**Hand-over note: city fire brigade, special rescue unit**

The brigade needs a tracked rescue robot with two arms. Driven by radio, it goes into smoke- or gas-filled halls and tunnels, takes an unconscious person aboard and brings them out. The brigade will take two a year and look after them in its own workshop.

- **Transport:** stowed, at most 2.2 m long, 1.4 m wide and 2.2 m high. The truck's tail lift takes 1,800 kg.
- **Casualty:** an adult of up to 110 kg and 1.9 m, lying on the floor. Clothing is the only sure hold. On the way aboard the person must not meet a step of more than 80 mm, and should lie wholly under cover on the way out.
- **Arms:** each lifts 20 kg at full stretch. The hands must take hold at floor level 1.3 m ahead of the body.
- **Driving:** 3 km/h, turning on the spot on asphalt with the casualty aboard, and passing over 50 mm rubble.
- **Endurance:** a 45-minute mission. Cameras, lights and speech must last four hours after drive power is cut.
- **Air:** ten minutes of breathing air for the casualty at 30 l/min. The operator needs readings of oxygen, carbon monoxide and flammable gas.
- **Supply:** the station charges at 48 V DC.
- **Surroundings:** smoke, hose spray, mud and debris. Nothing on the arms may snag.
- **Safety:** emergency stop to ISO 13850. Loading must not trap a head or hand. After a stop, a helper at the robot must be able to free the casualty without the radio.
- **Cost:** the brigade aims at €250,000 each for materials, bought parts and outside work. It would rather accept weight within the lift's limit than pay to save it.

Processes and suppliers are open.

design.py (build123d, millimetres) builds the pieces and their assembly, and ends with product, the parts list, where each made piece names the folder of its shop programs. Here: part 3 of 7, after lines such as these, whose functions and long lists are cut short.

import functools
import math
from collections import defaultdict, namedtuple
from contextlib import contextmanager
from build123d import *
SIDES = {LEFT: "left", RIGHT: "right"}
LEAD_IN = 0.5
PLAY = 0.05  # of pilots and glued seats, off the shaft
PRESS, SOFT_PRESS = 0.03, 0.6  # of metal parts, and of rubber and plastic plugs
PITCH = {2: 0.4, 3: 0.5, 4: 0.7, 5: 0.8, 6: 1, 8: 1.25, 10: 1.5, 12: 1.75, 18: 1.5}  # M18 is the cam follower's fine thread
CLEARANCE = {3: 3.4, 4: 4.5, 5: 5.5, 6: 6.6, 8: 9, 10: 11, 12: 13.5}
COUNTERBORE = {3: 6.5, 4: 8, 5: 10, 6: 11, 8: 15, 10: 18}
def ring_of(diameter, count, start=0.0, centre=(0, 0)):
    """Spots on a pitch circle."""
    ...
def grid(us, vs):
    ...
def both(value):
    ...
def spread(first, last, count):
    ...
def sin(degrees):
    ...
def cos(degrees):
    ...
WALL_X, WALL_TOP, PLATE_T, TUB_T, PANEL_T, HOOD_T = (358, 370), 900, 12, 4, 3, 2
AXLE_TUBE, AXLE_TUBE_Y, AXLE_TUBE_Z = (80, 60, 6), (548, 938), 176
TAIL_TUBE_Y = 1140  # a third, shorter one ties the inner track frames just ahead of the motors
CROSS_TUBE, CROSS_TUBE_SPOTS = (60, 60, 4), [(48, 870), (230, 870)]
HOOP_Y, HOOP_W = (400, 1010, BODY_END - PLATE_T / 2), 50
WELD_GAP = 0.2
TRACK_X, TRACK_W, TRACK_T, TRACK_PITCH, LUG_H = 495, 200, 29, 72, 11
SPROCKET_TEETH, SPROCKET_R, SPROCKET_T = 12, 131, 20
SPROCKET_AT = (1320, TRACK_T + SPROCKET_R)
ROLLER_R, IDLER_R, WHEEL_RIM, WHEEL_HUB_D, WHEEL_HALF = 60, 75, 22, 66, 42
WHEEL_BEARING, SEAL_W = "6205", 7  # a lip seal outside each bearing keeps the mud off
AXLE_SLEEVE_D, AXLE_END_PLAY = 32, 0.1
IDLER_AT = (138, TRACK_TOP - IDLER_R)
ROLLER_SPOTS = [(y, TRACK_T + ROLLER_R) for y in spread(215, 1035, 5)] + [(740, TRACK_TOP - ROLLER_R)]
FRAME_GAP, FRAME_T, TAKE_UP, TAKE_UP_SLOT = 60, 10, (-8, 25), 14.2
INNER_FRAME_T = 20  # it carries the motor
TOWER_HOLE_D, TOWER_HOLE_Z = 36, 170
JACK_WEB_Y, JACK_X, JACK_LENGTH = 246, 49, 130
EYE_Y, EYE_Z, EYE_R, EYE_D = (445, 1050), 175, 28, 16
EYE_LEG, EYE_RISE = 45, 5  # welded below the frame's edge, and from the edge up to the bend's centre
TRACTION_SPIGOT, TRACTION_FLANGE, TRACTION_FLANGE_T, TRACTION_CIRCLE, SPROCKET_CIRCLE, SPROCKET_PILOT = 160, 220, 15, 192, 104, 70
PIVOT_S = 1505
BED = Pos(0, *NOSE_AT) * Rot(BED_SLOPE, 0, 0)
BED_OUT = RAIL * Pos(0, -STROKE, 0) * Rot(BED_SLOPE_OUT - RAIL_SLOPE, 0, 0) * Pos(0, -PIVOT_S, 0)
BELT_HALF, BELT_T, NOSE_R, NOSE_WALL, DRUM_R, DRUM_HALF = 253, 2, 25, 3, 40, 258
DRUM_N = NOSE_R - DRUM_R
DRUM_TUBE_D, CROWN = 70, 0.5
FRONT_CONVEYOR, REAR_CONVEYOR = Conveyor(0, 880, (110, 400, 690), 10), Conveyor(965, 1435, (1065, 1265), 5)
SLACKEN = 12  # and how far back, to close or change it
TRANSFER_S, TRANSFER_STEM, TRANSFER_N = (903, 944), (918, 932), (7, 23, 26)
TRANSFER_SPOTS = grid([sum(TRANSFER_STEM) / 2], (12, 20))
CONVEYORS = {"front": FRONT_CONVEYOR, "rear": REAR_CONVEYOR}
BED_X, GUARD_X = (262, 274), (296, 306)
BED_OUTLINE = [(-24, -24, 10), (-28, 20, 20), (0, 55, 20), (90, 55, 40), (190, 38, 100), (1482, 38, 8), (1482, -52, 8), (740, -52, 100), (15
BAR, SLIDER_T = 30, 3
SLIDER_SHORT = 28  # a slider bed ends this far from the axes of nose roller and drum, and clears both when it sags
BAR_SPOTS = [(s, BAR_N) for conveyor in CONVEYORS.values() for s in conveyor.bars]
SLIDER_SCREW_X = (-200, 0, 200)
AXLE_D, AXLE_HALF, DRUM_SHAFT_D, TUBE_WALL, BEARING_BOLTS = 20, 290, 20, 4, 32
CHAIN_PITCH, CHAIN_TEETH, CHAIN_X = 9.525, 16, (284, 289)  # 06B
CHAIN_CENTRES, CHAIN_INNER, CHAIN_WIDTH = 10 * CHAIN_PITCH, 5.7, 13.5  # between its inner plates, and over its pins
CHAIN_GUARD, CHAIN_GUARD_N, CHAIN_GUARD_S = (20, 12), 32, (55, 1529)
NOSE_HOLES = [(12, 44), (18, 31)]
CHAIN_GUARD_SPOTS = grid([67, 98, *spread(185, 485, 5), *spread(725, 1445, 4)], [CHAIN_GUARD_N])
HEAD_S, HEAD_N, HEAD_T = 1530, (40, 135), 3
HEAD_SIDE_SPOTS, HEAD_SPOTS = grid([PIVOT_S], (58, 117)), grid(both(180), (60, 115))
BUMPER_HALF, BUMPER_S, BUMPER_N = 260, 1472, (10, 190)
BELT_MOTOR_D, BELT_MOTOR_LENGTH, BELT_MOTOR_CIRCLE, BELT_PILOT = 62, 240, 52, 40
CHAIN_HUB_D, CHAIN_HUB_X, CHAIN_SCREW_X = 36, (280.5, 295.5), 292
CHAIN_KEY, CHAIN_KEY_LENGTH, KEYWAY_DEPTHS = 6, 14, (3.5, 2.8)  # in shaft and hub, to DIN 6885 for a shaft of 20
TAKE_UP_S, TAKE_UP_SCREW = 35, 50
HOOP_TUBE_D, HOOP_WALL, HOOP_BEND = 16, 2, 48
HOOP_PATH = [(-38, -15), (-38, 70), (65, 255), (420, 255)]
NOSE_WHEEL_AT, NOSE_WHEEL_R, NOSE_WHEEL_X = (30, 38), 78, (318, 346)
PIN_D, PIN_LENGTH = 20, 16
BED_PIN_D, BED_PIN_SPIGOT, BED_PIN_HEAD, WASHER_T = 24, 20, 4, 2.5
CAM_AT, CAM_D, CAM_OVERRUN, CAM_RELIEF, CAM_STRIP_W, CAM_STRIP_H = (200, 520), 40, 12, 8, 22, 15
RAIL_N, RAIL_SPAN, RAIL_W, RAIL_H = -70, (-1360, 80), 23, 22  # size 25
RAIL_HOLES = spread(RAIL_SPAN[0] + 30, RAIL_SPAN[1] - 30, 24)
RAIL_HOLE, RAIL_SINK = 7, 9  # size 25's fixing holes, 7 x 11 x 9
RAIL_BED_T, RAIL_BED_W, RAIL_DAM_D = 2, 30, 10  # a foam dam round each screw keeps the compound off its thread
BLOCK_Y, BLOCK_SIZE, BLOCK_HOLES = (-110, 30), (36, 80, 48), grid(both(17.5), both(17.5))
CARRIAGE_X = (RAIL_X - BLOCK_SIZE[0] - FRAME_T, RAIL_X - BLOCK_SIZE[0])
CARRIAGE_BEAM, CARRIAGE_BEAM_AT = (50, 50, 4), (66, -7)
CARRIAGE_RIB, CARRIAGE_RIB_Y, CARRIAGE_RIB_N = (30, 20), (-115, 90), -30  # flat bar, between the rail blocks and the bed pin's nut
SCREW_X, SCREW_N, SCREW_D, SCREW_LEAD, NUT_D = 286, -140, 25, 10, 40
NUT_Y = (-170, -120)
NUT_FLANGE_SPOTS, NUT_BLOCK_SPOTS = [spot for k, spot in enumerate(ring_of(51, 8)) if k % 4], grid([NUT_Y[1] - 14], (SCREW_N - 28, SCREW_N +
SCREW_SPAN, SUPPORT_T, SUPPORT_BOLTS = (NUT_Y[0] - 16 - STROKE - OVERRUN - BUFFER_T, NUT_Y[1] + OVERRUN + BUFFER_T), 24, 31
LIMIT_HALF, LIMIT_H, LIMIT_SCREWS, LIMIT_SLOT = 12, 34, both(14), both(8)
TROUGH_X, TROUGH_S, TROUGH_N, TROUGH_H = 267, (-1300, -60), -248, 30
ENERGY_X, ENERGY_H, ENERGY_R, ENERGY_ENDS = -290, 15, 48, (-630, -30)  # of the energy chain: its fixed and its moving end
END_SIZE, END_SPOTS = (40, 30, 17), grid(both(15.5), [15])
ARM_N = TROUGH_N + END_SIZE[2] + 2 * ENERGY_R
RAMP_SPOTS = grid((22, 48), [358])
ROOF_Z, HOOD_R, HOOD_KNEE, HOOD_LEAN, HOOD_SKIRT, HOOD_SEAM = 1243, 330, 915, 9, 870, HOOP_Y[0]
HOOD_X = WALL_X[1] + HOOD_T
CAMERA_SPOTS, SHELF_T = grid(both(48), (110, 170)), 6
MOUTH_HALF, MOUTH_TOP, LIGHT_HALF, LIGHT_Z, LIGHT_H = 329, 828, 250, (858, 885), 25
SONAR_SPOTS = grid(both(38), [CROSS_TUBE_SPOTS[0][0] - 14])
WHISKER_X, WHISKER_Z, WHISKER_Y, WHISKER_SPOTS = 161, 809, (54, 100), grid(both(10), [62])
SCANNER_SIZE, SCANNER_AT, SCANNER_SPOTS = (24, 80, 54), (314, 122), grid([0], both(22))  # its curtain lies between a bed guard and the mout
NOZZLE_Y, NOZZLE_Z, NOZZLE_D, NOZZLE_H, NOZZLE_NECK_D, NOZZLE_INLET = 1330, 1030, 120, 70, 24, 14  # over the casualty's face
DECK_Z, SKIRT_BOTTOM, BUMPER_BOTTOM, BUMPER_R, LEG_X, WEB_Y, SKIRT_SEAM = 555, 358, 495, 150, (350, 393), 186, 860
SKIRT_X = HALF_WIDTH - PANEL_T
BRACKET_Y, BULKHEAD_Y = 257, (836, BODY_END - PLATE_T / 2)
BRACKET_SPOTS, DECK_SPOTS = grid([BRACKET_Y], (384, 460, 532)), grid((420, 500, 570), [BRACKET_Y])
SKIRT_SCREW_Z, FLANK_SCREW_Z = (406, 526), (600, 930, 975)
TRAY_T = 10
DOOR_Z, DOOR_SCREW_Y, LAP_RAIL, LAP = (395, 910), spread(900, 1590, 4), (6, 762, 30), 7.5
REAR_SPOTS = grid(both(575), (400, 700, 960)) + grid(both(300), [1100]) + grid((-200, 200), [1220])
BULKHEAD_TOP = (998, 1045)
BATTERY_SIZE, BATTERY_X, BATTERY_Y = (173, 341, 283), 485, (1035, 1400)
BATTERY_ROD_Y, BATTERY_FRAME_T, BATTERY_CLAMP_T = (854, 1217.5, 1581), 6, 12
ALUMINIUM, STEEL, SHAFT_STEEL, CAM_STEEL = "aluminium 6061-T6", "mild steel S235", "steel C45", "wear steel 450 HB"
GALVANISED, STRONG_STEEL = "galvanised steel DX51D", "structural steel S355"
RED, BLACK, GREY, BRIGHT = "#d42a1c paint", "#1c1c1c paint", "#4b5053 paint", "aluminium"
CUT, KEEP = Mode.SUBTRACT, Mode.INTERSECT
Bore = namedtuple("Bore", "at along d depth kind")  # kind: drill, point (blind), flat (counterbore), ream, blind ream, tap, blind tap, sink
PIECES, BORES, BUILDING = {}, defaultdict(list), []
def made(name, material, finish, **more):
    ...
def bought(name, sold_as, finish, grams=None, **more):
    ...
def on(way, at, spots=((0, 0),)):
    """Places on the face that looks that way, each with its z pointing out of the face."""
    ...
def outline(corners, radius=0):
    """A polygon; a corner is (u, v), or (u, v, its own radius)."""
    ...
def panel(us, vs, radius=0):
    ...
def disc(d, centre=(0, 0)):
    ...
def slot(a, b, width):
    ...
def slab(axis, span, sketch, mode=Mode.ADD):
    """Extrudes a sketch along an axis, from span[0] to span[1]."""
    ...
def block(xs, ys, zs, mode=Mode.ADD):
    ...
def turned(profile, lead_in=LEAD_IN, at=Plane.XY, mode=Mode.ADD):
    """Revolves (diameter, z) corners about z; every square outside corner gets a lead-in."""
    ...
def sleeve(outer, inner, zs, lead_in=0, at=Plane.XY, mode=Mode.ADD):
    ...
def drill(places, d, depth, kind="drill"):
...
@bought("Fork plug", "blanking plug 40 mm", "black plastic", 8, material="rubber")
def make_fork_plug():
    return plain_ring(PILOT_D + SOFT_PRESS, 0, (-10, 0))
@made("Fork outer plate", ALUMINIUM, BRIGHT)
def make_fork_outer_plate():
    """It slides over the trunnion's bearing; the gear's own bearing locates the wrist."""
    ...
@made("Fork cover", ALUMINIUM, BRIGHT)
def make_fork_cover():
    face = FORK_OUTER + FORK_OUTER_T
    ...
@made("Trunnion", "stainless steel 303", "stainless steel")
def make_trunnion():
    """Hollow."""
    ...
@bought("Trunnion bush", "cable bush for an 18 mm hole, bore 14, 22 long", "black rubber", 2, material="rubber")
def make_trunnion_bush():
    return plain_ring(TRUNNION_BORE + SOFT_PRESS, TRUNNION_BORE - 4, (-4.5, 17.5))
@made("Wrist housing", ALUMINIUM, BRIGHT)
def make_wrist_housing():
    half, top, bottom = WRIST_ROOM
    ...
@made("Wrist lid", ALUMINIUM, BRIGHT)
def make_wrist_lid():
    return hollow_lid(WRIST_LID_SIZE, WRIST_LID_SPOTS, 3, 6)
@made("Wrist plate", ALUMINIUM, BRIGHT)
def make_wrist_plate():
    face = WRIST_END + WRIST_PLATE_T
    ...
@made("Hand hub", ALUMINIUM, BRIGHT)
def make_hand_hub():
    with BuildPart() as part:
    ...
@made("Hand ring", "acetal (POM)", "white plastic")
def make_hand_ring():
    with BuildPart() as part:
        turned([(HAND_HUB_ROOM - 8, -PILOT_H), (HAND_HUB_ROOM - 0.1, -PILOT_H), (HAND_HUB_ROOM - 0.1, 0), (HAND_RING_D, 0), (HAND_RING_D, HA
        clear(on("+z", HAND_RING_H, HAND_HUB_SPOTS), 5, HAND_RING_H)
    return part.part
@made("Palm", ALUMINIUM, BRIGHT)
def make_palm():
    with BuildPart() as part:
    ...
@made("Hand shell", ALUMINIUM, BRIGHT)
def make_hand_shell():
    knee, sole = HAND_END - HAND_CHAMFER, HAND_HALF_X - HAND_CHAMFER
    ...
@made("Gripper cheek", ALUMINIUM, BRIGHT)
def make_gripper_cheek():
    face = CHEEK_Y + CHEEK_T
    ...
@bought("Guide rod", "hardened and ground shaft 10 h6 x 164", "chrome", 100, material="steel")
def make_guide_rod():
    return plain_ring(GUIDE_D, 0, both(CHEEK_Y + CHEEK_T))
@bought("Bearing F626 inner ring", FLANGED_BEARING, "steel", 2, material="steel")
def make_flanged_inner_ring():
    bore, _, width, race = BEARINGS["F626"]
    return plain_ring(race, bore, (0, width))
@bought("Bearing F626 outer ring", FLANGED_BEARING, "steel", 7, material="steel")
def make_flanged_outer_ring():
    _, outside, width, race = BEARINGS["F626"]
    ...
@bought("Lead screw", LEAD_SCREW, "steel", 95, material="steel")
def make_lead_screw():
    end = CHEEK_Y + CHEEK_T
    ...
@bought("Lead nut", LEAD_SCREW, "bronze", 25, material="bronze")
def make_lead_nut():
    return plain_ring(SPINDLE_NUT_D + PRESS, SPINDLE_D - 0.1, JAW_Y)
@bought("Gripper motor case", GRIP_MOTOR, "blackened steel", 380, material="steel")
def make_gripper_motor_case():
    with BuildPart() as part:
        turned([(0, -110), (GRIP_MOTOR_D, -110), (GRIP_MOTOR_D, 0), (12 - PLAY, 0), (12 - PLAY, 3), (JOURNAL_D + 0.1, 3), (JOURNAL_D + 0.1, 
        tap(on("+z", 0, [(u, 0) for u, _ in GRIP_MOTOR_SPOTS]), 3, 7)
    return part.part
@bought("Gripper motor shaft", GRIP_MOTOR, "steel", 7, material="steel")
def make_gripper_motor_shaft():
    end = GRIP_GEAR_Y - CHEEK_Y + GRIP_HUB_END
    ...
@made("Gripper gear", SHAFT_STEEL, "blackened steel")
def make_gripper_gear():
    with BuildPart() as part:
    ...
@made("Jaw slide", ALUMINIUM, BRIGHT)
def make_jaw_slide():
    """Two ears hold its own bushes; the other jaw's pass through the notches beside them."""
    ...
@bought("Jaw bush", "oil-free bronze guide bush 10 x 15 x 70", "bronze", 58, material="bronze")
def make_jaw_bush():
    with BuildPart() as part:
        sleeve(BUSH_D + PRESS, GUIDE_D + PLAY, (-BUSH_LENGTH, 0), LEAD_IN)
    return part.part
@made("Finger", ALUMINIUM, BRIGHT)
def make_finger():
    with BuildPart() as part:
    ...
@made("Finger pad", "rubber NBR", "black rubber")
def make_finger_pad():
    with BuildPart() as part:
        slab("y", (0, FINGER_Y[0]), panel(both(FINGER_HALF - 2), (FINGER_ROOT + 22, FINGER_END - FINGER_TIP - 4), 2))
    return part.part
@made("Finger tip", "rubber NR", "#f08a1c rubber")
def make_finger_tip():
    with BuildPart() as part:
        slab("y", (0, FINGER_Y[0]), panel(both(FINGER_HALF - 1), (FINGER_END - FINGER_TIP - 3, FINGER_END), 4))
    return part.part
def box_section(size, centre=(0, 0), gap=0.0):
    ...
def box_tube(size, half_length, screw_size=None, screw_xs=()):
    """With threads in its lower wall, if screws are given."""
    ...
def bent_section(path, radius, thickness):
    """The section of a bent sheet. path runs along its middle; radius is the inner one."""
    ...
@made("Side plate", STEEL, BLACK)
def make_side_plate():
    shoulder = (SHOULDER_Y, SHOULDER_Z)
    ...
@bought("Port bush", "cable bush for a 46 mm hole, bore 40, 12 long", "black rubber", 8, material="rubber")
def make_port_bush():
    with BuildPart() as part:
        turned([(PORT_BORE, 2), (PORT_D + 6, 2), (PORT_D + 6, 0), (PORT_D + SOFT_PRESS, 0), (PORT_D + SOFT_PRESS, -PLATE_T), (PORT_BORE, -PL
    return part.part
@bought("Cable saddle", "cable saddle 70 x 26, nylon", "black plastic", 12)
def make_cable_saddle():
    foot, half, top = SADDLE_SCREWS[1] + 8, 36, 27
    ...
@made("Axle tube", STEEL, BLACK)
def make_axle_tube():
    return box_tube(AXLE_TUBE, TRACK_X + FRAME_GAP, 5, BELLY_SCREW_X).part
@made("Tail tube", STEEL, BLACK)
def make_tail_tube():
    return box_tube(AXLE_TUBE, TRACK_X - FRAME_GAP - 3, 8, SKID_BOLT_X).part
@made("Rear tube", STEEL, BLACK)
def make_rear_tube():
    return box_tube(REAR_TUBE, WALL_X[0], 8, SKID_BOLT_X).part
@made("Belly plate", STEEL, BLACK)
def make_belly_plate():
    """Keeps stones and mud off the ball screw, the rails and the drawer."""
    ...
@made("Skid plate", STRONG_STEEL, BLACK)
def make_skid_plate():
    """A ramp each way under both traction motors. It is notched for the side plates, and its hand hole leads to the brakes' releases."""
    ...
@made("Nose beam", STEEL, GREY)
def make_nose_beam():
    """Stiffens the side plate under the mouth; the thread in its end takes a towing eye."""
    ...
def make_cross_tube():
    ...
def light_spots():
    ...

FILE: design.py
@made("Header tube", STEEL, BLACK)
def make_header_tube():
    (y, z), (width, height, wall) = CROSS_TUBE_SPOTS[0], CROSS_TUBE
    with BuildPart() as part:
        add(Pos(0, y, z) * make_cross_tube())
        tap(on("-y", y - width / 2, light_spots()), 4, wall, through=True)
        tap(on("-z", z - height / 2, SONAR_SPOTS + [(WHISKER_X + u, v) for u, v in WHISKER_SPOTS]), 4, wall, through=True)
    return part.part


def hood_x(z):
    """The hood's outer half width."""
    return HOOD_X - max(z - HOOD_KNEE, 0) * sin(HOOD_LEAN) / cos(HOOD_LEAN)


def hood_section(inset, bottom, radius=0):
    right = [(HOOD_X - inset, bottom), (HOOD_X - inset, HOOD_KNEE), (hood_x(ROOF_Z - inset) - inset / cos(HOOD_LEAN), ROOF_Z - inset, radius)]
    return right + [(-c[0], *c[1:]) for c in right[::-1]]


@made("Hoop", STEEL, BLACK)
def make_hoop():
    with BuildPart() as part:
        slab("y", both(PLATE_T / 2), outline(hood_section(HOOD_T + 0.6, WALL_TOP, 8)))
        slab("y", both(PLATE_T / 2), outline(hood_section(HOOP_W + 6, WALL_TOP, 80)), CUT)
        tap(on("+y", PLATE_T / 2, [s for s in REAR_SPOTS if abs(s[0]) < WALL_X[0]]), 5, PLATE_T, through=True)
    return part.part


@made("Camera shelf", STEEL, BLACK)
def make_camera_shelf():
    with BuildPart() as part:
        slab("z", (WALL_TOP, WALL_TOP + SHELF_T), panel(both(340), (CROSS_TUBE_SPOTS[0][0], CROSS_TUBE_SPOTS[1][0]), 6))
        tap(on("+z", WALL_TOP + SHELF_T, CAMERA_SPOTS), 5, SHELF_T, through=True)
        clear(scanner_screws(), 4, SHELF_T)
    return part.part


def scanner_screws():
    return on("+z", WALL_TOP + SHELF_T, [(side * SCANNER_AT[0] + u, SCANNER_AT[1] + v) for side in SIDES for u, v in SCANNER_SPOTS])


@made("Air bracket", STEEL, BLACK)
def make_air_bracket():
    """Hangs from the rear hoop and holds the air nozzle over the casualty's face."""
    y, z = HOOP_Y[-1] - (PLATE_T + SHELF_T) / 2, NOZZLE_Z + SHELF_T / 2
    with BuildPart() as part:
        slab("x", both(20), bent_section([(y, ROOF_Z - 8), (y, z), (NOZZLE_Y - 20, z)], SHELF_T, SHELF_T))
        tap(on("-z", NOZZLE_Z, [(0, NOZZLE_Y)]), 6, SHELF_T, through=True)
    return part.part


@made("Surround", STEEL, "#221c1c paint")
def make_surround():
    light = (LIGHT_HALF + 3, LIGHT_Z[0] - LIGHT_H / 2 - 1.5)
    right = [(light[0], light[1]), (light[0], WALL_TOP), (WALL_X[1], WALL_TOP), (WALL_X[1], DECK_Z + 0.5), (MOUTH_HALF, DECK_Z + 0.5), (MOUTH_HALF, MOUTH_TOP - 30), (MOUTH_HALF - 30, MOUTH_TOP)]
    with BuildPart() as part:
        slab("y", (0, PANEL_T), outline(right + [(-x, z) for x, z in right[::-1]]))
    return part.part


@made("Fender bracket", STEEL, BLACK)
def make_fender_bracket():
    top = DECK_Z - PANEL_T
    with BuildPart() as part:
        slab("y", both(PLATE_T / 2), panel((WALL_X[1], SKIRT_X), (SKIRT_BOTTOM + 6, top)))
        slab("y", both(PLATE_T / 2), panel((WALL_X[1] + 35, SKIRT_X - 35), (SKIRT_BOTTOM + 40, top - 35), 15), CUT)
        tap(on("+x", SKIRT_X, [(0, z) for _, z in BRACKET_SPOTS]), 5, 11)
        tap(on("+z", top, [(x, 0) for x, _ in DECK_SPOTS]), 5, 11)
    return part.part


def bulkhead(top, low_windows, panel_screws):
    notch = HOOD_X + 4
    with BuildPart() as part:
        slab("y", both(PLATE_T / 2), outline([(WALL_X[1], SKIRT_BOTTOM), (SKIRT_X, SKIRT_BOTTOM), (SKIRT_X, top), (notch, top), (notch, HOOD_SKIRT - 5), (WALL_X[1], HOOD_SKIRT - 5)]))
        for zs in (*low_windows, (720, top - 45)):
            slab("y", both(PLATE_T / 2), panel((WALL_X[1] + 30, SKIRT_X - 45), zs, 20), CUT)
        tap(on("+x", SKIRT_X, grid([0], SKIRT_SCREW_Z + FLANK_SCREW_Z)), 5, 11)
        if panel_screws:
            tap(on("+y", PLATE_T / 2, panel_screws), 5, PLATE_T, through=True)
    return part.part


@made("Front bulkhead", STEEL, BLACK)
def make_front_bulkhead():
    """Closed below the deck, where it shuts the batteries' bay off from the track's well."""
    return bulkhead(BULKHEAD_TOP[0], [], [])


@made("Rear bulkhead", STEEL, BLACK)
def make_rear_bulkhead():
    return bulkhead(BULKHEAD_TOP[1], [(420, 660)], [s for s in REAR_SPOTS if s[0] > WALL_X[1]])


TRAY_MIDDLE = sum(BULKHEAD_Y) / 2


@made("Battery tray", STEEL, BLACK, threads=[{"male": False, "d": 8, "pitch": PITCH[8], "from": [BATTERY_X, y - TRAY_MIDDLE, TRAY_T / 2], "to": [BATTERY_X, y - TRAY_MIDDLE, -TRAY_T / 2]} for y in BATTERY_ROD_Y])
def make_battery_tray():
    """Flat, so the right one is the left one turned over."""
    middle = TRAY_MIDDLE
    half = BULKHEAD_Y[1] - middle - PLATE_T / 2
    with BuildPart() as part:
        slab("z", both(TRAY_T / 2), panel((WALL_X[1], SKIRT_X), both(half)))
        tap(on("+z", TRAY_T / 2, grid([BATTERY_X], [y - middle for y in BATTERY_ROD_Y])), 8, TRAY_T, through=True)
        tap(on("+x", SKIRT_X, [(y - middle, 0) for y in DOOR_SCREW_Y]), 5, 11)
    return part.part


@made("Battery frame", STEEL, BLACK)
def make_battery_frame():
    """Keeps the batteries in their places on the tray."""
    width, length, _ = BATTERY_SIZE
    with BuildPart() as part:
        slab("z", (0, BATTERY_FRAME_T), panel(both(width / 2 + 14), (BATTERY_ROD_Y[0] - 11, BATTERY_ROD_Y[-1] + 11), 6))
        for y in BATTERY_Y:
            slab("z", (0, BATTERY_FRAME_T), panel(both(width / 2 + 0.3), (y - length / 2 - 0.3, y + length / 2 + 0.3), 5), CUT)
        clear(on("+z", BATTERY_FRAME_T, grid([0], BATTERY_ROD_Y)), 8, BATTERY_FRAME_T)
    return part.part


# ---------------------------------------------------------------- tracks (x = 0 is the middle of a track)

def frame_holes(thickness):
    clear(on("+x", thickness / 2, ROLLER_SPOTS), 12, thickness)
    slab("x", both(thickness / 2), slot(*[(IDLER_AT[0] + y, IDLER_AT[1]) for y in TAKE_UP], TAKE_UP_SLOT), CUT)
    slab("x", both(thickness / 2), disc(TOWER_HOLE_D, (ROLLER_SPOTS[-1][0], TOWER_HOLE_Z)), CUT)


def frame_outline():
    """The top edge from the rear to the front, and round the front."""
    top, roller = AXLE_TUBE_Z + 46, ROLLER_SPOTS[-1]
    return [(AXLE_TUBE_Y[1] + 60, top, 12), (AXLE_TUBE_Y[1] - 60, top, 12), (AXLE_TUBE_Y[1] - 90, EYE_Z, 12), (roller[0] + 80, EYE_Z, 12), (roller[0] + 22, roller[1] + 24, 15), (roller[0] - 22, roller[1] + 24, 15),
            (roller[0] - 80, EYE_Z, 12), (AXLE_TUBE_Y[0] + 80, EYE_Z, 12), (AXLE_TUBE_Y[0] + 60, top, 12), (AXLE_TUBE_Y[0] - 55, top, 12), (AXLE_TUBE_Y[0] - 62, EYE_Z, 6), (300, EYE_Z, 12),
            (JACK_WEB_Y + 16, IDLER_AT[1] + 28, 12), (IDLER_AT[0] - 26, IDLER_AT[1] + 28, 20), (IDLER_AT[0] - 26, IDLER_AT[1] - 30, 20), (ROLLER_SPOTS[0][0] - 28, 62, 20)]


@made("Track frame outer", STEEL, GREY)
def make_track_frame_outer():
    with BuildPart() as part:
        slab("x", both(FRAME_T / 2), outline([(1090, 62, 20), (1150, 120, 20), (1150, EYE_Z, 12), (AXLE_TUBE_Y[1] + 90, EYE_Z, 12)] + frame_outline()))
        frame_holes(FRAME_T)
    return part.part

@made("Track frame inner", STEEL, GREY)
def make_track_frame_inner():
    (y, z), reach, faces = SPROCKET_AT, TRACTION_FLANGE / 2 + 2, both(INNER_FRAME_T / 2)
    with BuildPart() as part:
        slab("x", faces, outline([(y - 130, 62), (y, z - reach), (y, z + reach), (y - 240, AXLE_TUBE_Z + 46)] + frame_outline()[1:]))
        slab("x", faces, disc(2 * reach, SPROCKET_AT))
        slab("x", faces, disc(TRACTION_SPIGOT + 0.5, SPROCKET_AT), CUT)
        for tube_y in (*AXLE_TUBE_Y, TAIL_TUBE_Y):
            slab("x", faces, box_section(AXLE_TUBE, (tube_y, AXLE_TUBE_Z), WELD_GAP), CUT)
        tap(on("+x", faces[1], ring_of(TRACTION_CIRCLE, 8, 22.5, SPROCKET_AT)), 10, INNER_FRAME_T, through=True)
        frame_holes(INNER_FRAME_T)
    return part.part


@made("Jack web", STEEL, GREY)
def make_jack_web():
    with BuildPart() as part:
        slab("y", (JACK_WEB_Y, JACK_WEB_Y + PLATE_T), panel(both(FRAME_GAP), (IDLER_AT[1] - 40, IDLER_AT[1] + 22)))
        tap(on("+y", JACK_WEB_Y + PLATE_T, grid(both(JACK_X), [IDLER_AT[1]])), 10, PLATE_T, through=True)
    return part.part


EYE_PATH = [(-EYE_R, -EYE_LEG), (-EYE_R, EYE_RISE + EYE_R), (EYE_R, EYE_RISE + EYE_R), (EYE_R, -EYE_LEG)]


@made("Lashing eye", STRONG_STEEL, GREY)
def make_lashing_eye():
    """It stands only a hook's height above the frame, and bears 8 kN straight outward."""
    with BuildPart() as part:
        with BuildLine(Plane.YZ) as path:
            top = EYE_PATH[1][1]
            ThreePointArc((-EYE_R, top - EYE_R), (0, top), (EYE_R, top - EYE_R))
            Line(EYE_PATH[0], (-EYE_R, top - EYE_R))
            Line((EYE_R, top - EYE_R), EYE_PATH[3])
        with BuildSketch(Plane((0, *EYE_PATH[0]))):
            Circle(EYE_D / 2)
        sweep(path=path.line)
    return part.part


WHEEL_SHOULDER = WHEEL_HALF - SEAL_W - BEARINGS[WHEEL_BEARING][2]


def track_wheel(radius):
    outside = seat_of(WHEEL_BEARING)[1]
    half = [(outside - 8, WHEEL_SHOULDER), (outside, WHEEL_SHOULDER), (outside, WHEEL_HALF), (WHEEL_HUB_D, WHEEL_HALF), (WHEEL_HUB_D, WHEEL_RIM), (2 * radius - 6, WHEEL_RIM), (2 * radius, WHEEL_RIM - 3)]
    with BuildPart() as part:
        turned(half + [(d, -z) for d, z in half[::-1]])
    return part.part


@made("Track roller", SHAFT_STEEL, BLACK)
def make_track_roller():
    return track_wheel(ROLLER_R)


@made("Idler", SHAFT_STEEL, BLACK)
def make_idler():
    return track_wheel(IDLER_R)


@bought("Wheel seal", "radial shaft seal 32 x 52 x 7 with dust lip, DIN 3760 AS", "black rubber", 12, material="rubber")
def make_wheel_seal():
    return plain_ring(BEARINGS[WHEEL_BEARING][1] + 0.2, AXLE_SLEEVE_D, (-SEAL_W, 0))


@made("Axle sleeve", "stainless steel 303", "stainless steel")
def make_axle_sleeve():
    """Leads a wheel's side load from its bearing's inner ring into the track frame."""
    with BuildPart() as part:
        sleeve(AXLE_SLEEVE_D, seat_of(WHEEL_BEARING)[0] + PLAY, (WHEEL_HALF - SEAL_W, FRAME_GAP - AXLE_END_PLAY), LEAD_IN)
    return part.part


@made("Wheel axle", SHAFT_STEEL, "zinc steel")
def make_wheel_axle():
    bore = seat_of(WHEEL_BEARING)[0]
    half = [(31, WHEEL_SHOULDER), (bore, WHEEL_SHOULDER), (bore, FRAME_GAP), (0, FRAME_GAP)]
    with BuildPart() as part:
        turned(half + [(d, -z) for d, z in half[::-1]])
        tap(on("+z", FRAME_GAP) + on("-z", -FRAME_GAP), 12, 24)
    return part.part


POST_KEY, POST_LENGTH = 19, 35


@bought("Axle post", "hexagon spacer post M12 x 35, stud 30", "zinc steel", 95, material="steel", threads=[{"male": True, "d": 12, "pitch": PITCH[12], "from": [0, 0, 0], "to": [0, 0, -30]}])
def make_axle_post():
    with BuildPart() as part:
        slab("z", (0, POST_LENGTH), hexagon(POST_KEY))
        sleeve(12, 0, (-30, 0))
        drill(on("+z", POST_LENGTH), 10, 14, "point")
    return part.part


@bought("Post cap", "push-on cap for a hexagon of 19", "#d42a1c rubber", 8, material="rubber")
def make_post_cap():
    with BuildPart() as part:
        sleeve(36, 0, (-10, 2), 1.5)
        slab("z", (-10, 0), hexagon(POST_KEY - SOFT_PRESS), CUT)
    return part.part


@made("Sprocket", SHAFT_STEEL, "blackened steel")
def make_sprocket():
    tooth = outline([(SPROCKET_R - 10, -15), (SPROCKET_R + 16, -7, 4), (SPROCKET_R + 16, 7, 4), (SPROCKET_R - 10, 15)])
    with BuildPart() as part:
        with BuildSketch(Plane.XY.offset(-SPROCKET_T / 2)) as blank:
            Circle(SPROCKET_R)
            with PolarLocations(0, SPROCKET_TEETH):
                add(tooth)
            fillet([v for v in blank.vertices() if abs(v.center().length - SPROCKET_R) < 0.01], 3)
            with PolarLocations(92, 6):
                Circle(17, mode=CUT)
            Circle((SPROCKET_PILOT + 0.4) / 2, mode=CUT)
        extrude(amount=SPROCKET_T)
        clear(on("+z", SPROCKET_T / 2, ring_of(SPROCKET_CIRCLE, 8, 22.5)), 12, SPROCKET_T)
    return part.part


TRACTION = "brushless servo gearmotor 48 V 4 kW, 3000 rpm, 42:1, tapered roller output bearings, encoder, spring-applied brake with hand release"
TRACTION_FACE, TRACTION_END, TRACTION_D = -FRAME_GAP - INNER_FRAME_T, -445, 150


@bought("Traction motor case", TRACTION, "dark grey paint", 50000, material="steel")
def make_traction_motor_case():
    flange = TRACTION_FACE - TRACTION_FLANGE_T
    with BuildPart() as part:
        turned([(0, TRACTION_END), (120, TRACTION_END), (120, -380), (TRACTION_D, -380), (TRACTION_D, -180), (TRACTION_SPIGOT, -180), (TRACTION_SPIGOT, flange), (TRACTION_FLANGE, flange), (TRACTION_FLANGE, TRACTION_FACE),
                (TRACTION_SPIGOT, TRACTION_FACE), (TRACTION_SPIGOT, -36), (90.1, -36), (90.1, -110), (0, -110)], 1)
        clear(on("-z", flange, ring_of(TRACTION_CIRCLE, 8, 22.5)), 10, TRACTION_FLANGE_T)
    return part.part


@bought("Traction motor hub", TRACTION, "steel", 6000, material="steel")
def make_traction_motor_hub():
    face = -SPROCKET_T / 2
    with BuildPart() as part:
        turned([(0, -109.9), (90, -109.9), (90, -35.8), (135, -35.8), (135, face), (SPROCKET_PILOT, face), (SPROCKET_PILOT, 6), (0, 6)])
        tap(on("+z", face, ring_of(SPROCKET_CIRCLE, 8, 22.5)), 12, 25.8, through=True)
    return part.part


def wrapped(circles, grow):
    """The outline of a band round circles (centre, radius), which are listed anticlockwise."""
    normals = []
    for (a, ra), (b, rb) in zip(circles, circles[1:] + circles[:1]):
        normals.append(math.degrees(math.atan2(b[1] - a[1], b[0] - a[0]) - math.acos((ra - rb) / math.dist(a, b))))

    def rim(circle, angle):
        (u, v), r = circle
        return u + (r + grow) * cos(angle), v + (r + grow) * sin(angle)

    with BuildSketch() as sketch:
        with BuildLine():
            for k, circle in enumerate(circles):
                first, last = normals[k - 1], normals[k]
                ThreePointArc(rim(circle, first), rim(circle, first + (last - first) % 360 / 2), rim(circle, last))
                Line(rim(circle, last), rim(circles[(k + 1) % len(circles)], last))
        make_face()
    return sketch.sketch


def links_along(circles, grow, pitch, start):
    """Places at even steps round a band, from the point nearest to start: y along the band, z outward."""
    line = wrapped(circles, grow).wire()
    count, first = round(line.length / pitch), line.param_at_point(Vector(*start))
    places = []
    for k in range(count):
        at, along = line.position_at((first + k / count) % 1), line.tangent_at((first + k / count) % 1)
        out = Vector(along.Y, -along.X)
        out *= math.copysign(1, out.dot(at - line.center()))
        places.append(Plane((0, at.X, at.Y), x_dir=(1, 0, 0), z_dir=(0, out.X, out.Y)).location)
    return places


@bought("Track", "rubber track 200 x 72, steel cords and drive cores", "#3a3a3a rubber", 38000, material="rubber")
def make_track():
    wheels, cord = [(ROLLER_SPOTS[0], ROLLER_R), (SPROCKET_AT, SPROCKET_R), (IDLER_AT, IDLER_R)], 6.5
    links = links_along(wheels, cord, TRACK_PITCH, (SPROCKET_AT[0] + SPROCKET_R + cord, SPROCKET_AT[1]))
    edge, ground = TRACK_W / 2 + 1, TRACK_T - cord
    groove = outline([(15, 6), (48, 6), (58, -8), (edge, -8), (edge, 8), (66, 8), (56, 22), (15, 22)])
    with BuildPart() as grooves:
        slab("z", (ground - LUG_H, ground + 5), groove)
        slab("z", (ground - LUG_H, ground + 5), Pos(0, 14) * Rot(0, 0, 180) * groove)
        block(both(12), both(19), (-30, ground + 5))  # window for the sprocket's tooth
    with BuildPart() as guides:
        for side in (1, -1):
            slab("x", sorted((side * (WHEEL_RIM + 2), side * (WHEEL_RIM + 18))), outline([(-15, -2), (15, -2), (6, -cord - 22), (-6, -cord - 22)]))
    with BuildPart() as part:
        slab("x", both(TRACK_W / 2), wrapped(wheels, TRACK_T))
        chamfer(part.edges().group_by(Axis.X)[0] + part.edges().group_by(Axis.X)[-1], 7)
        slab("x", both(20), wrapped(wheels, TRACK_T + 5) - wrapped(wheels, TRACK_T - 6), CUT)
        slab("x", both(TRACK_W / 2), wrapped(wheels, 0), CUT)
        with Locations(*links):
            add(grooves.part, mode=CUT)
        with Locations(*links):
            add(guides.part)
    return part.part


# ---------------------------------------------------------------- bed

def in_bed(frame, spot):
    """Where a spot of the chassis lies on the bed, when the bed stands at frame."""
    return tuple((frame.inverse() * Pos(0, *spot)).position)[1:]


CAM_SLOT = (in_bed(BED, CAM_AT), in_bed(BED_OUT, CAM_AT))


def motor_s(conveyor):
    return conveyor.drum - CHAIN_CENTRES


def bearing_spots(conveyor):
    return [(conveyor.drum + s, DRUM_N) for s in both(BEARING_BOLTS)]


def take_up_spots(conveyor):
    return grid([conveyor.nose + TAKE_UP_S], both(12))


@made("Bed side", ALUMINIUM, BRIGHT)
def make_bed_side():
    half = (BED_X[1] - BED_X[0]) / 2
    with BuildPart() as part:
        slab("x", both(half), outline(BED_OUTLINE))
        clear(on("+x", half, BAR_SPOTS), 10, 2 * half)
        clear(on("+x", half, TRANSFER_SPOTS + CHAIN_GUARD_SPOTS + NOSE_HOLES), 4, 2 * half)
        for conveyor in CONVEYORS.values():
            slab("x", both(half), slot((conveyor.nose - conveyor.take_up, 0), (conveyor.nose + SLACKEN, 0), AXLE_D + 0.3), CUT)
            for s in (conveyor.drum, motor_s(conveyor)):
                slab("x", both(half), disc(BELT_PILOT + 0.4, (s, DRUM_N)), CUT)
            drill(on("+x", half, [(motor_s(conveyor) - 48, DRUM_N - 5)]), 20, 2 * half)  # for the motor's cable
            clear(on("+x", half, ring_of(BELT_MOTOR_CIRCLE, 4, 45, (motor_s(conveyor), DRUM_N))), 5, 2 * half)
            tap(on("+x", half, bearing_spots(conveyor)), 6, 2 * half, through=True)
            tap(on("+x", half, take_up_spots(conveyor)), 5, 2 * half, through=True)
    return part.part


@made("Chain guard", ALUMINIUM, BRIGHT)
def make_chain_guard():
    """Closes the gap between a bed side and its guard from above: chains and take-ups on the left, cables on the right."""
    width, height = CHAIN_GUARD
    with BuildPart() as part:
        block((0, width), CHAIN_GUARD_S, both(height / 2))
        tap(on("-x", 0, [(s, 0) for s, _ in CHAIN_GUARD_SPOTS]), 4, 10)
    return part.part


@made("Transfer bar", ALUMINIUM, BRIGHT)
def make_transfer_bar():
    """Bridges the gap between the belts, 1 below their faces and under 5 from each."""
    foot, neck, top = TRANSFER_N
    with BuildPart() as part:
        block(both(BED_X[0]), TRANSFER_S, (neck, top))
        block(both(BED_X[0]), TRANSFER_STEM, (foot, neck))
        tap(on("+x", BED_X[0], TRANSFER_SPOTS) + on("-x", -BED_X[0], TRANSFER_SPOTS), 4, 10)
    return part.part


@made("Head board", STEEL, "#101012 paint")
def make_head_board():
    x, back, front = GUARD_X[0] - HEAD_T / 2, HEAD_S + HEAD_T / 2, PIVOT_S - 17
    with BuildPart() as part:
        slab("z", HEAD_N, bent_section([(-x, front), (-x, back), (x, back), (x, front)], HEAD_T, HEAD_T))
        clear(on("+x", GUARD_X[0], HEAD_SIDE_SPOTS) + on("-x", -GUARD_X[0], HEAD_SIDE_SPOTS), 6, HEAD_T)
        clear(on("+y", HEAD_S + HEAD_T, HEAD_SPOTS), 5, HEAD_T)
    return part.part


@bought("Head bumper", "safety bumper 520 x 180 x 58, foam on an aluminium back, two opening contacts, trips at 30 N", "black plastic", 1100)
def make_head_bumper():
    """The casualty's head stops belts and slide, and the foam takes up their run-on."""
    with BuildPart() as part:
        slab("x", both(BUMPER_HALF), outline([(BUMPER_S, BUMPER_N[0]), (HEAD_S, BUMPER_N[0]), (HEAD_S, BUMPER_N[1]), (BUMPER_S, BUMPER_N[1], 30)]))
        tap(on("+y", HEAD_S, HEAD_SPOTS), 5, 9)
    return part.part


def by_slot(end, along, across=0):
    """A spot near the front (0) or rear (1) end of the cam's way."""
    way = (Vector(*CAM_SLOT[1]) - Vector(*CAM_SLOT[0])).normalized()
    return CAM_SLOT[end][0] + along * way.X - across * way.Y, CAM_SLOT[end][1] + along * way.Y + across * way.X


SLOT_COVER_SPOTS = [by_slot(0, along, 44) for along in spread(-25, math.dist(*CAM_SLOT) + 25, 6)]


@made("Bed guard", STEEL, "#101012 paint")
def make_bed_guard():
    """The slot's upper edge takes the cam strip. Its lower edge falls away, so that the nose can rise on uneven ground."""
    half = (GUARD_X[1] - GUARD_X[0]) / 2
    inside = bent_section(HOOP_PATH, HOOP_BEND - HOOP_TUBE_D / 2, HOOP_TUBE_D)
    radius = CAM_D / 2 + 0.2
    with BuildPart() as part:
        slab("x", both(half), outline([HOOP_PATH[0], (*HOOP_PATH[1], HOOP_BEND), (*HOOP_PATH[2], HOOP_BEND), HOOP_PATH[3], (HOOP_PATH[3][0] + 20, HOOP_PATH[3][1] - 20), (PIVOT_S - 60, 150, 40),
                                       (PIVOT_S + 24, 140, 20), (PIVOT_S + 24, -24, 20), (0, -24, 20), (HOOP_PATH[0][0] + HOOP_TUBE_D / 2, HOOP_PATH[0][1])]))
        slab("x", both(half), inside, CUT)
        slab("x", both(half), wrapped([(by_slot(0, -CAM_OVERRUN), radius), (by_slot(1, CAM_OVERRUN, -CAM_RELIEF / 2), radius + CAM_RELIEF / 2)], 0), CUT)
        ends, top = CAM_OVERRUN + WELD_GAP, CAM_D / 2 + CAM_STRIP_H
        slab("x", both(half), outline([by_slot(0, -ends), by_slot(1, ends), by_slot(1, ends, top), by_slot(0, -ends, top)]), CUT)
        clear(on("+x", half, BAR_SPOTS), 10, 2 * half)
        drill(on("+x", half, [(PIVOT_S, 0)]), BED_PIN_D, 2 * half, "ream")
        tap(on("+x", half, HEAD_SIDE_SPOTS), 6, 2 * half, through=True)
        tap(on("+x", half, [NOSE_WHEEL_AT]), 10, 2 * half, through=True)
        tap(on("+x", half, SLOT_COVER_SPOTS), 5, 2 * half, through=True)
    return part.part


@made("Cam strip", CAM_STEEL, "#101012 paint")
def make_cam_strip():
    """Rides on the cam roller's whole width."""
    with BuildPart() as part:
        block(both(CAM_STRIP_W / 2), (-CAM_OVERRUN, math.dist(*CAM_SLOT) + CAM_OVERRUN), (CAM_D / 2, CAM_D / 2 + CAM_STRIP_H))
    return part.part


@made("Slot cover", STEEL, "#101012 paint")
def make_slot_cover():
    """Keeps the casualty's hands and clothes out of the cam slot."""
    with BuildPart() as part:
        slab("x", both(HOOD_T / 2), outline([by_slot(0, -42, -32), by_slot(1, 42, -36), by_slot(1, 42, 52), by_slot(0, -42, 52)], 10))
        clear(on("+x", HOOD_T / 2, SLOT_COVER_SPOTS), 5, HOOD_T)
    return part.part


@made("Guard hoop", STEEL, "#8a8d90 paint")
def make_guard_hoop():
    with BuildPart() as part:
        with BuildLine(Plane.YZ) as path:
            FilletPolyline(*HOOP_PATH, radius=HOOP_BEND)
        with BuildSketch(Plane((0, *HOOP_PATH[0]))):
            Circle(HOOP_TUBE_D / 2)
            Circle(HOOP_TUBE_D / 2 - HOOP_WALL, mode=CUT)
        sweep(path=path.line)
    return part.part


@bought("Hoop plug", "tube plug 16 mm", "black plastic", 1, material="rubber")
def make_hoop_plug():
    shank = HOOP_TUBE_D - 2 * HOOP_WALL + SOFT_PRESS
    with BuildPart() as part:
        turned([(0, 10), (shank, 10), (shank, 0), (HOOP_TUBE_D - 1, 0), (HOOP_TUBE_D - 3, -2), (0, -2)], 0)
    return part.part


@made("Guard spacer", ALUMINIUM, BRIGHT)
def make_guard_spacer():
    with BuildPart() as part:
        sleeve(BAR, CLEARANCE[10], (0, GUARD_X[0] - BED_X[1]), LEAD_IN)
    return part.part


@made("Bed bar", ALUMINIUM, BRIGHT)
def make_bed_bar():
    with BuildPart() as part:
        block(both(BED_X[0]), both(BAR / 2), both(BAR / 2))
        tap(on("+x", BED_X[0]) + on("-x", -BED_X[0]), 10, 22)
        tap(on("+z", BAR / 2, grid(SLIDER_SCREW_X, [0])), 3, 9)
    return part.part


def slider_bed(conveyor):
    with BuildPart() as part:
        slab("z", (NOSE_R - SLIDER_T, NOSE_R), panel(both(DRUM_HALF), (conveyor.nose + SLIDER_SHORT, conveyor.drum - SLIDER_SHORT), 5))
        places = on("+z", NOSE_R, grid(SLIDER_SCREW_X, conveyor.bars))
        clear(places, 3, SLIDER_T)
        for place in places:
            turned([(0, 0), (6.9, 0), (0, -3.45)], 0, Plane(place), CUT)
        BORES[BUILDING[-1]] += [Bore(p.position, Vector(0, 0, -1), 6.9, 0, "sink") for p in places]
    return part.part


@made("Front slider bed", "stainless steel 304", "stainless steel")
def make_front_slider_bed():
    return slider_bed(FRONT_CONVEYOR)


@made("Rear slider bed", "stainless steel 304", "stainless steel")
def make_rear_slider_bed():
    return slider_bed(REAR_CONVEYOR)


def belt(conveyor):
    rollers = [((conveyor.nose, 0), NOSE_R), ((conveyor.drum, DRUM_N), DRUM_R)]
    with BuildPart() as part:
        slab("x", both(BELT_HALF), wrapped(rollers, BELT_T))
        slab("x", both(BELT_HALF), wrapped(rollers, 0), CUT)
    return part.part


# Each belt is bought 0.3 % shorter than its way round the rollers, which is its working stretch.
@bought("Front belt", "conveyor belt, coated polyester, 506 x 1959 x 2, closed by a spiral and its pin", "#0c5a48 plastic", 2400, material="rubber")
def make_front_belt():
    return belt(FRONT_CONVEYOR)


@bought("Rear belt", "conveyor belt, coated polyester, 506 x 1141 x 2, closed by a spiral and its pin", "#0c5a48 plastic", 1400, material="rubber")
def make_rear_belt():
    return belt(REAR_CONVEYOR)


@made("Nose roller", "stainless steel 304", "stainless steel")
def make_nose_roller():
    with BuildPart() as part:
        sleeve(2 * NOSE_R, 2 * (NOSE_R - NOSE_WALL), both(DRUM_HALF))
    return part.part


@made("Roller end", ALUMINIUM, BRIGHT)
def make_roller_end():
    _, outside, width = seat_of("6804")
    with BuildPart() as part:
        turned([(outside, 0), (2 * (NOSE_R - NOSE_WALL) - 0.2, 0), (2 * (NOSE_R - NOSE_WALL) - 0.2, -20), (outside - 5, -20), (outside - 5, -width), (outside, -width)])
    return part.part


@made("Roller washer", "phosphor bronze", "bronze")
def make_roller_washer():
    with BuildPart() as part:
        sleeve(23.5, AXLE_D + 0.2, (0, BED_X[0] - DRUM_HALF))
    return part.part


@bought("Roller axle", "ground stainless shaft 20 g6 x 580", "stainless steel", 1430, material="steel")
def make_roller_axle():
    return plain_ring(AXLE_D - 0.02, 0, both(AXLE_HALF))


@made("Take-up block", STEEL, "zinc steel")
def make_take_up_block():
    with BuildPart() as part:
        block((0, 15), both(7), both(19))
        clear(on("+x", 15, grid([0], both(12))), 5, 15)
        tap(on("+y", 7, [(8, 0)]), 6, 14, through=True)
    return part.part

@made("Drum", STEEL, "zinc steel")
def make_drum():
    with BuildPart() as part:
        sleeve(DRUM_TUBE_D, DRUM_TUBE_D - 2 * TUBE_WALL, both(DRUM_HALF))
    return part.part


@bought("Drum lagging", "rubber lagging sleeve 70 x 80 x 516, 65 Shore A, ground with a crown", "black rubber", 700, material="rubber")
def make_drum_lagging():
    """It grips a wet belt, and its crown keeps the belt in the middle."""
    half = [(2 * DRUM_R, DRUM_HALF / 2), (2 * (DRUM_R - CROWN), DRUM_HALF), (DRUM_TUBE_D + PLAY, DRUM_HALF)]
    with BuildPart() as part:
        turned(half + [(d, -z) for d, z in half[::-1]], 0)
    return part.part


@made("Drum end", STEEL, "zinc steel")
def make_drum_end():
    with BuildPart() as part:
        sleeve(DRUM_TUBE_D - 2 * (TUBE_WALL + WELD_GAP), DRUM_SHAFT_D + 0.1, (-10, 0), LEAD_IN)
    return part.part


KEYWAY_FLOOR = DRUM_SHAFT_D / 2 - KEYWAY_DEPTHS[0]


def keyed_shaft(start, end):
    """Drum and motor shafts end alike, with an open keyway."""
    with BuildPart() as part:
        sleeve(DRUM_SHAFT_D, 0, (start, end))
        slab("y", (KEYWAY_FLOOR, DRUM_SHAFT_D / 2), slot((0, end - CHAIN_KEY_LENGTH), (0, end + CHAIN_KEY), CHAIN_KEY), CUT)
    return part.part


@made("Drum shaft", STEEL, "zinc steel")
def make_drum_shaft():
    return keyed_shaft(-BED_X[1] - 6, CHAIN_HUB_X[1])


FLANGE_BEARING = "two-bolt flange bearing unit 20 mm, sealed, with pilot, countersunk"


@bought("Flange bearing housing", FLANGE_BEARING, "zinc steel", 130, material="steel")
def make_flange_bearing_housing():
    with BuildPart() as part:
        slab("z", (0, 5), outline([(-BEARING_BOLTS - 18, 0, 8), (0, -29, 22), (BEARING_BOLTS + 18, 0, 8), (0, 29, 22)]))
        sleeve(BELT_PILOT, 0, (BED_X[0] - BED_X[1] + 1, 0))
        sleeve(27.1, 0, both(20), mode=CUT)
        places = on("+z", 5, grid(both(BEARING_BOLTS), [0]))
        clear(places, 6, 5)
        for place in places:
            turned([(0, 0), (13.6, 0), (0, -6.8)], 0, Plane(place), CUT)
    return part.part


@bought("Flange bearing ring", FLANGE_BEARING, "steel", 35, material="steel")
def make_flange_bearing_ring():
    return plain_ring(27, DRUM_SHAFT_D + 0.02, (BED_X[0] - BED_X[1] + 1, 6))


BELT_MOTOR = "brushless servo gearmotor 62 mm, 48 V 200 W, 120:1, keyed shaft 20 in tapered roller bearings for 3000 N, with brake and encoder"
BELT_SHAFT_DEPTH = 30


@bought("Belt motor case", BELT_MOTOR, "blackened steel", 3200, material="steel")
def make_belt_motor_case():
    pilot, bore = BED_X[1] - BED_X[0], DRUM_SHAFT_D + 0.1
    with BuildPart() as part:
        turned([(0, -BELT_MOTOR_LENGTH), (BELT_MOTOR_D, -BELT_MOTOR_LENGTH), (BELT_MOTOR_D, 0), (BELT_PILOT, 0), (BELT_PILOT, pilot), (bore, pilot), (bore, -BELT_SHAFT_DEPTH), (0, -BELT_SHAFT_DEPTH)])
        tap(on("+z", 0, ring_of(BELT_MOTOR_CIRCLE, 4, 45)), 5, 12)
    return part.part


@bought("Belt motor shaft", BELT_MOTOR, "steel", 150, material="steel")
def make_belt_motor_shaft():
    return keyed_shaft(0.1 - BELT_SHAFT_DEPTH, CHAIN_HUB_X[1] - BED_X[0])


CHAIN_R, CHAIN_ROLLER = CHAIN_PITCH / 2 / sin(180 / CHAIN_TEETH), 6.35


@bought("Chain sprocket", "chain sprocket 06B, 16 teeth, bore 20 with a keyway and a thread for a set screw", "blackened steel", 105, material="steel")
def make_chain_sprocket():
    roof = DRUM_SHAFT_D / 2 + KEYWAY_DEPTHS[1]
    with BuildPart() as part:
        with BuildSketch(Plane.XY.offset(CHAIN_X[0])):
            Circle(CHAIN_R + 1.5)
            with PolarLocations(CHAIN_R, CHAIN_TEETH):
                Circle(CHAIN_ROLLER / 2 + 0.02, mode=CUT)
        extrude(amount=CHAIN_X[1] - CHAIN_X[0])
        sleeve(CHAIN_HUB_D, 0, CHAIN_HUB_X)
        sleeve(DRUM_SHAFT_D + 0.04, 0, CHAIN_HUB_X, mode=CUT)
        block(both(CHAIN_KEY / 2 + 0.01), (0, roof), CHAIN_HUB_X, CUT)
        tap(on("+y", CHAIN_HUB_D / 2, [(0, CHAIN_SCREW_X)]), 4, CHAIN_HUB_D / 2 - roof, through=True)
    return part.part


@bought("Sprocket key", "parallel key DIN 6885 B 6 x 6 x 14", "steel", 4, material="steel")
def make_sprocket_key():
    with BuildPart() as part:
        block(both(CHAIN_KEY / 2), (KEYWAY_FLOOR, KEYWAY_FLOOR + CHAIN_KEY), (CHAIN_HUB_X[1] - CHAIN_KEY_LENGTH, CHAIN_HUB_X[1]))
    return part.part


@bought("Chain", "roller chain 06B, 36 links", "blackened steel", 140, material="steel")
def make_chain():
    wheels = [((-CHAIN_CENTRES, 0), CHAIN_R), ((0, 0), CHAIN_R)]
    rollers = [(u - CHAIN_CENTRES * (u < -0.01), v) for u, v in ring_of(2 * CHAIN_R, CHAIN_TEETH)] + grid(spread(-CHAIN_CENTRES, -CHAIN_PITCH, 10), both(CHAIN_R))
    with BuildPart() as part:
        for way in (1, -1):
            slab("x", sorted(sum(CHAIN_X) / 2 + way * width / 2 for width in (CHAIN_INNER, CHAIN_WIDTH)), wrapped(wheels, 4) - wrapped(wheels, -4))
        with Locations(*on("+x", sum(CHAIN_X) / 2, rollers)):
            Cylinder(CHAIN_ROLLER / 2, CHAIN_INNER)
    return part.part


@made("Pivot pin", "phosphor bronze", "bronze")
def make_pivot_pin():
    with BuildPart() as part:
        turned([(10.5, 0), (PIN_D - 0.08, 0), (PIN_D - 0.08, PIN_LENGTH + 0.2), (30, PIN_LENGTH + 0.2), (30, PIN_LENGTH + 4), (10.5, PIN_LENGTH + 4)])
    return part.part


BED_PIN_REACH = CARRIAGE_X[0] - GUARD_X[0]


@made("Bed pin", "phosphor bronze", "bronze")
def make_bed_pin():
    """Its spigot in the carriage's cheek takes the bed's load; the screw only keeps it there."""
    spigot, journal, head = BED_PIN_SPIGOT - 0.03, BED_PIN_D - 0.08, BED_PIN_REACH + 0.2
    with BuildPart() as part:
        turned([(10.5, 0.3 - FRAME_T), (spigot, 0.3 - FRAME_T), (spigot, 0), (journal, 0), (journal, head), (32, head), (32, BED_PIN_REACH + BED_PIN_HEAD), (10.5, BED_PIN_REACH + BED_PIN_HEAD)])
    return part.part


@bought("Wide washer M10", "wide washer ISO 7093 10.5 x 30 x 2.5", "zinc steel", 12, material="steel")
def make_wide_washer():
    return plain_ring(30, 10.5, (0, WASHER_T))


@made("Nose wheel", "acetal (POM)", "white plastic")
def make_nose_wheel():
    rim, d = [x - GUARD_X[1] for x in NOSE_WHEEL_X], 2 * NOSE_WHEEL_R
    with BuildPart() as part:
        turned([(PIN_D + 0.2, 0.2), (46, 0.2), (46, rim[0]), (d - 6, rim[0]), (d, rim[0] + 3), (d, rim[1] - 3), (d - 6, rim[1]), (34, rim[1]), (34, PIN_LENGTH), (PIN_D + 0.2, PIN_LENGTH)])
    return part.part


@made("Wheel ramp", "acetal (POM)", "white plastic")
def make_wheel_ramp():
    """A buffer under the nose wheel; the cams carry the bed, so the wheel passes clear of it."""
    with BuildPart() as part:
        slab("x", both(19), outline([(PANEL_T + 1, 346), (62, 346), (62, 380), (24, 375, 20), (PANEL_T + 1, 367, 4)]))
        clear(on("+x", 19, RAMP_SPOTS), 6, 38)
    return part.part


# ---------------------------------------------------------------- slide

CAM_BOSS_H, CAM_SPIGOT, CAM_STUD, CAM_SHANK, CAM_STUD_LENGTH = WALL_X[0] - GUARD_X[0] - CAM_STRIP_W, 30, 18, 17.5, 36.5


@made("Cam boss", STEEL, BLACK)
def make_cam_boss():
    with BuildPart() as part:
        turned([(0, -10), (CAM_SPIGOT, -10), (CAM_SPIGOT, 0), (44, 0), (44, CAM_BOSS_H - 5), (34, CAM_BOSS_H), (0, CAM_BOSS_H)])  # its cone clears the cam strip
        drill(on("+z", CAM_BOSS_H), CAM_STUD, CAM_SHANK, "point")  # for the stud's plain shank
        tap(on("+z", CAM_BOSS_H), CAM_STUD, CAM_BOSS_H + 10, through=True)
    return part.part


CAM_FOLLOWER = "cam follower KR40 X with a cylindrical ring, needle roller, sealed"


@bought("Cam stud", CAM_FOLLOWER, "steel", 130, material="steel", threads=[{"male": True, "d": CAM_STUD, "pitch": PITCH[CAM_STUD], "from": [0, 0, -CAM_SHANK], "to": [0, 0, -CAM_STUD_LENGTH]}])
def make_cam_stud():
    with BuildPart() as part:
        turned([(0, -CAM_STUD_LENGTH), (CAM_STUD, -CAM_STUD_LENGTH), (CAM_STUD, 0), (26, 0), (26, 21), (0, 21)], 0)
        slab("z", (15, 21), hexagon(8), CUT)
    return part.part


@bought("Cam roller", CAM_FOLLOWER, "steel", 115, material="steel")
def make_cam_roller():
    return plain_ring(CAM_D, 26.1, (0.6, 20.6))


LINEAR_GUIDE = "linear guide size 25, rail 1440 long with two blocks"


@bought("Rail", LINEAR_GUIDE, "steel", 4600, material="steel")
def make_rail():
    """x = 0 lies on its bed, and the rail stands toward +x; y = 0 is its middle."""
    half = (RAIL_SPAN[1] - RAIL_SPAN[0]) / 2
    right = [(0, RAIL_W / 2), (9, RAIL_W / 2), (12, RAIL_W / 2 - 3), (15, RAIL_W / 2), (RAIL_H, RAIL_W / 2)]
    with BuildPart() as part:
        slab("y", both(half), outline(right + [(x, -z) for x, z in right[::-1]]))
        holes = on("+x", RAIL_H, grid([y - sum(RAIL_SPAN) / 2 for y in RAIL_HOLES], [0]))
        drill(holes, RAIL_HOLE, RAIL_H)
        drill(holes, COUNTERBORE[6], RAIL_SINK, "flat")
    return part.part


@bought("Rail bed", "steel-filled epoxy chocking compound", "dark grey plastic", 190)
def make_rail_bed():
    """Trowelled on the wall; it sets while a gauge holds both rails parallel at the carriage's width, so the welded walls need no machining."""
    half = (RAIL_SPAN[1] - RAIL_SPAN[0]) / 2
    with BuildPart() as part:
        block((-RAIL_BED_T, 0), both(half), both(RAIL_BED_W / 2))
        drill(on("+x", 0, grid([y - sum(RAIL_SPAN) / 2 for y in RAIL_HOLES], [0])), RAIL_DAM_D, RAIL_BED_T)
    return part.part


@bought("Rail block", LINEAR_GUIDE, "steel", 520, material="steel")
def make_rail_block():
    height, length, width = BLOCK_SIZE
    side = RAIL_W / 2 + 0.05
    right = [(5, width / 2), (5, side), (9.1, side), (12, side - 2.9), (14.9, side), (RAIL_H + 0.05, side)]
    with BuildPart() as part:
        slab("y", both(length / 2), outline([(height, width / 2)] + right + [(x, -z) for x, z in right[::-1]] + [(height, -width / 2)]))
        tap(on("+x", height, BLOCK_HOLES), 6, 8)
    return part.part


def block_spots():
    return [(y + u, RAIL_N + v) for y in BLOCK_Y for u, v in BLOCK_HOLES]


@made("Carriage cheek", STEEL, BLACK)
def make_carriage_cheek():
    low, edge = SCREW_N - 38, RAIL_N - 27
    with BuildPart() as part:
        slab("x", both(FRAME_T / 2), outline([(-30, 26), (NUT_Y[0], -40), (NUT_Y[0], low), (NUT_Y[1], low), (NUT_Y[1], edge), (96, edge), (96, 26)], 8))
        clear(on("+x", FRAME_T / 2, block_spots()), 6, FRAME_T)
        drill(on("+x", FRAME_T / 2), BED_PIN_SPIGOT, FRAME_T, "ream")
        tap(on("+x", FRAME_T / 2, NUT_BLOCK_SPOTS), 8, FRAME_T, through=True)
    return part.part


@made("Carriage beam", STEEL, BLACK)
def make_carriage_beam():
    return box_tube(CARRIAGE_BEAM, CARRIAGE_X[0]).part


@made("Carriage rib", STEEL, BLACK)
def make_carriage_rib():
    """Stands on the outside of each cheek and keeps the carriage square, as the ball screw pulls at the left cheek only."""
    depth, thickness = CARRIAGE_RIB
    with BuildPart() as part:
        block(both(depth / 2), CARRIAGE_RIB_Y, both(thickness / 2))
    return part.part


@made("Cable trough", STEEL, BLACK)
def make_cable_trough():
    """The energy chain rolls out along it as the carriage goes forward."""
    wall, lip, floor = HOOD_T / 2 - WALL_X[0], -TROUGH_X, TROUGH_N - HOOD_T / 2
    with BuildPart() as part:
        slab("y", TROUGH_S, bent_section([(wall, floor + TROUGH_H), (wall, floor), (lip, floor), (lip, floor + TROUGH_H)], HOOD_T, HOOD_T))
        clear(on("+z", TROUGH_N, end_spots(0)), 3, HOOD_T)
    return part.part


def end_spots(which):
    return [(ENERGY_X + x, ENERGY_ENDS[which] + y) for x, y in END_SPOTS]


@made("Chain arm", STEEL, BLACK)
def make_chain_arm():
    """Hangs from the carriage's beam and carries the energy chain's moving end."""
    (y, n), foot = CARRIAGE_BEAM_AT, ARM_N + TUB_T / 2
    with BuildPart() as part:
        slab("x", [ENERGY_X + x for x in both(END_SIZE[0] / 2)], bent_section([(y, n - CARRIAGE_BEAM[1] / 2), (y, foot), (ENERGY_ENDS[1], foot)], TUB_T, TUB_T))
        clear(on("-z", ARM_N, end_spots(1)), 3, TUB_T)
    return part.part


@bought("Chain end", "end bracket with strain relief for an energy chain 15 x 30, R 48", "black plastic", 12)
def make_chain_end():
    """The chain leaves it toward -y."""
    width, length, height = END_SIZE
    with BuildPart() as part:
        block(both(width / 2), (0, length), (0, height))
        block(both(width / 2 - 8), (0, length), (1, height - 1), CUT)
        clear(on("+z", height, END_SPOTS), 3, height)
    return part.part


@bought("Limit switch", "inductive proximity switch, block with slotted foot, 24 V, opening contact, 8 mm range", "#e8a020 plastic", 60)
def make_limit_switch():
    """The motor's encoder ends the stroke. This switch is set in its slots to open 3 further on, halfway to the buffer."""
    with BuildPart() as part:
        block(both(LIMIT_HALF + 2), both(LIMIT_SCREWS[1] + 6), (0, 4))
        slab("z", (4, LIMIT_H), panel(both(LIMIT_HALF), both(9), 2))
        for v in LIMIT_SCREWS:
            slab("z", (0, 4), slot(*grid(LIMIT_SLOT, [v]), CLEARANCE[4]), CUT)
    return part.part


BALL_SCREW = "ball screw 25 x 10 with flanged nut DIN 69051, ends machined"
SCREW_END, SCREW_STUB, KEY = SCREW_SPAN[1] + SUPPORT_T + 28, 15, 5
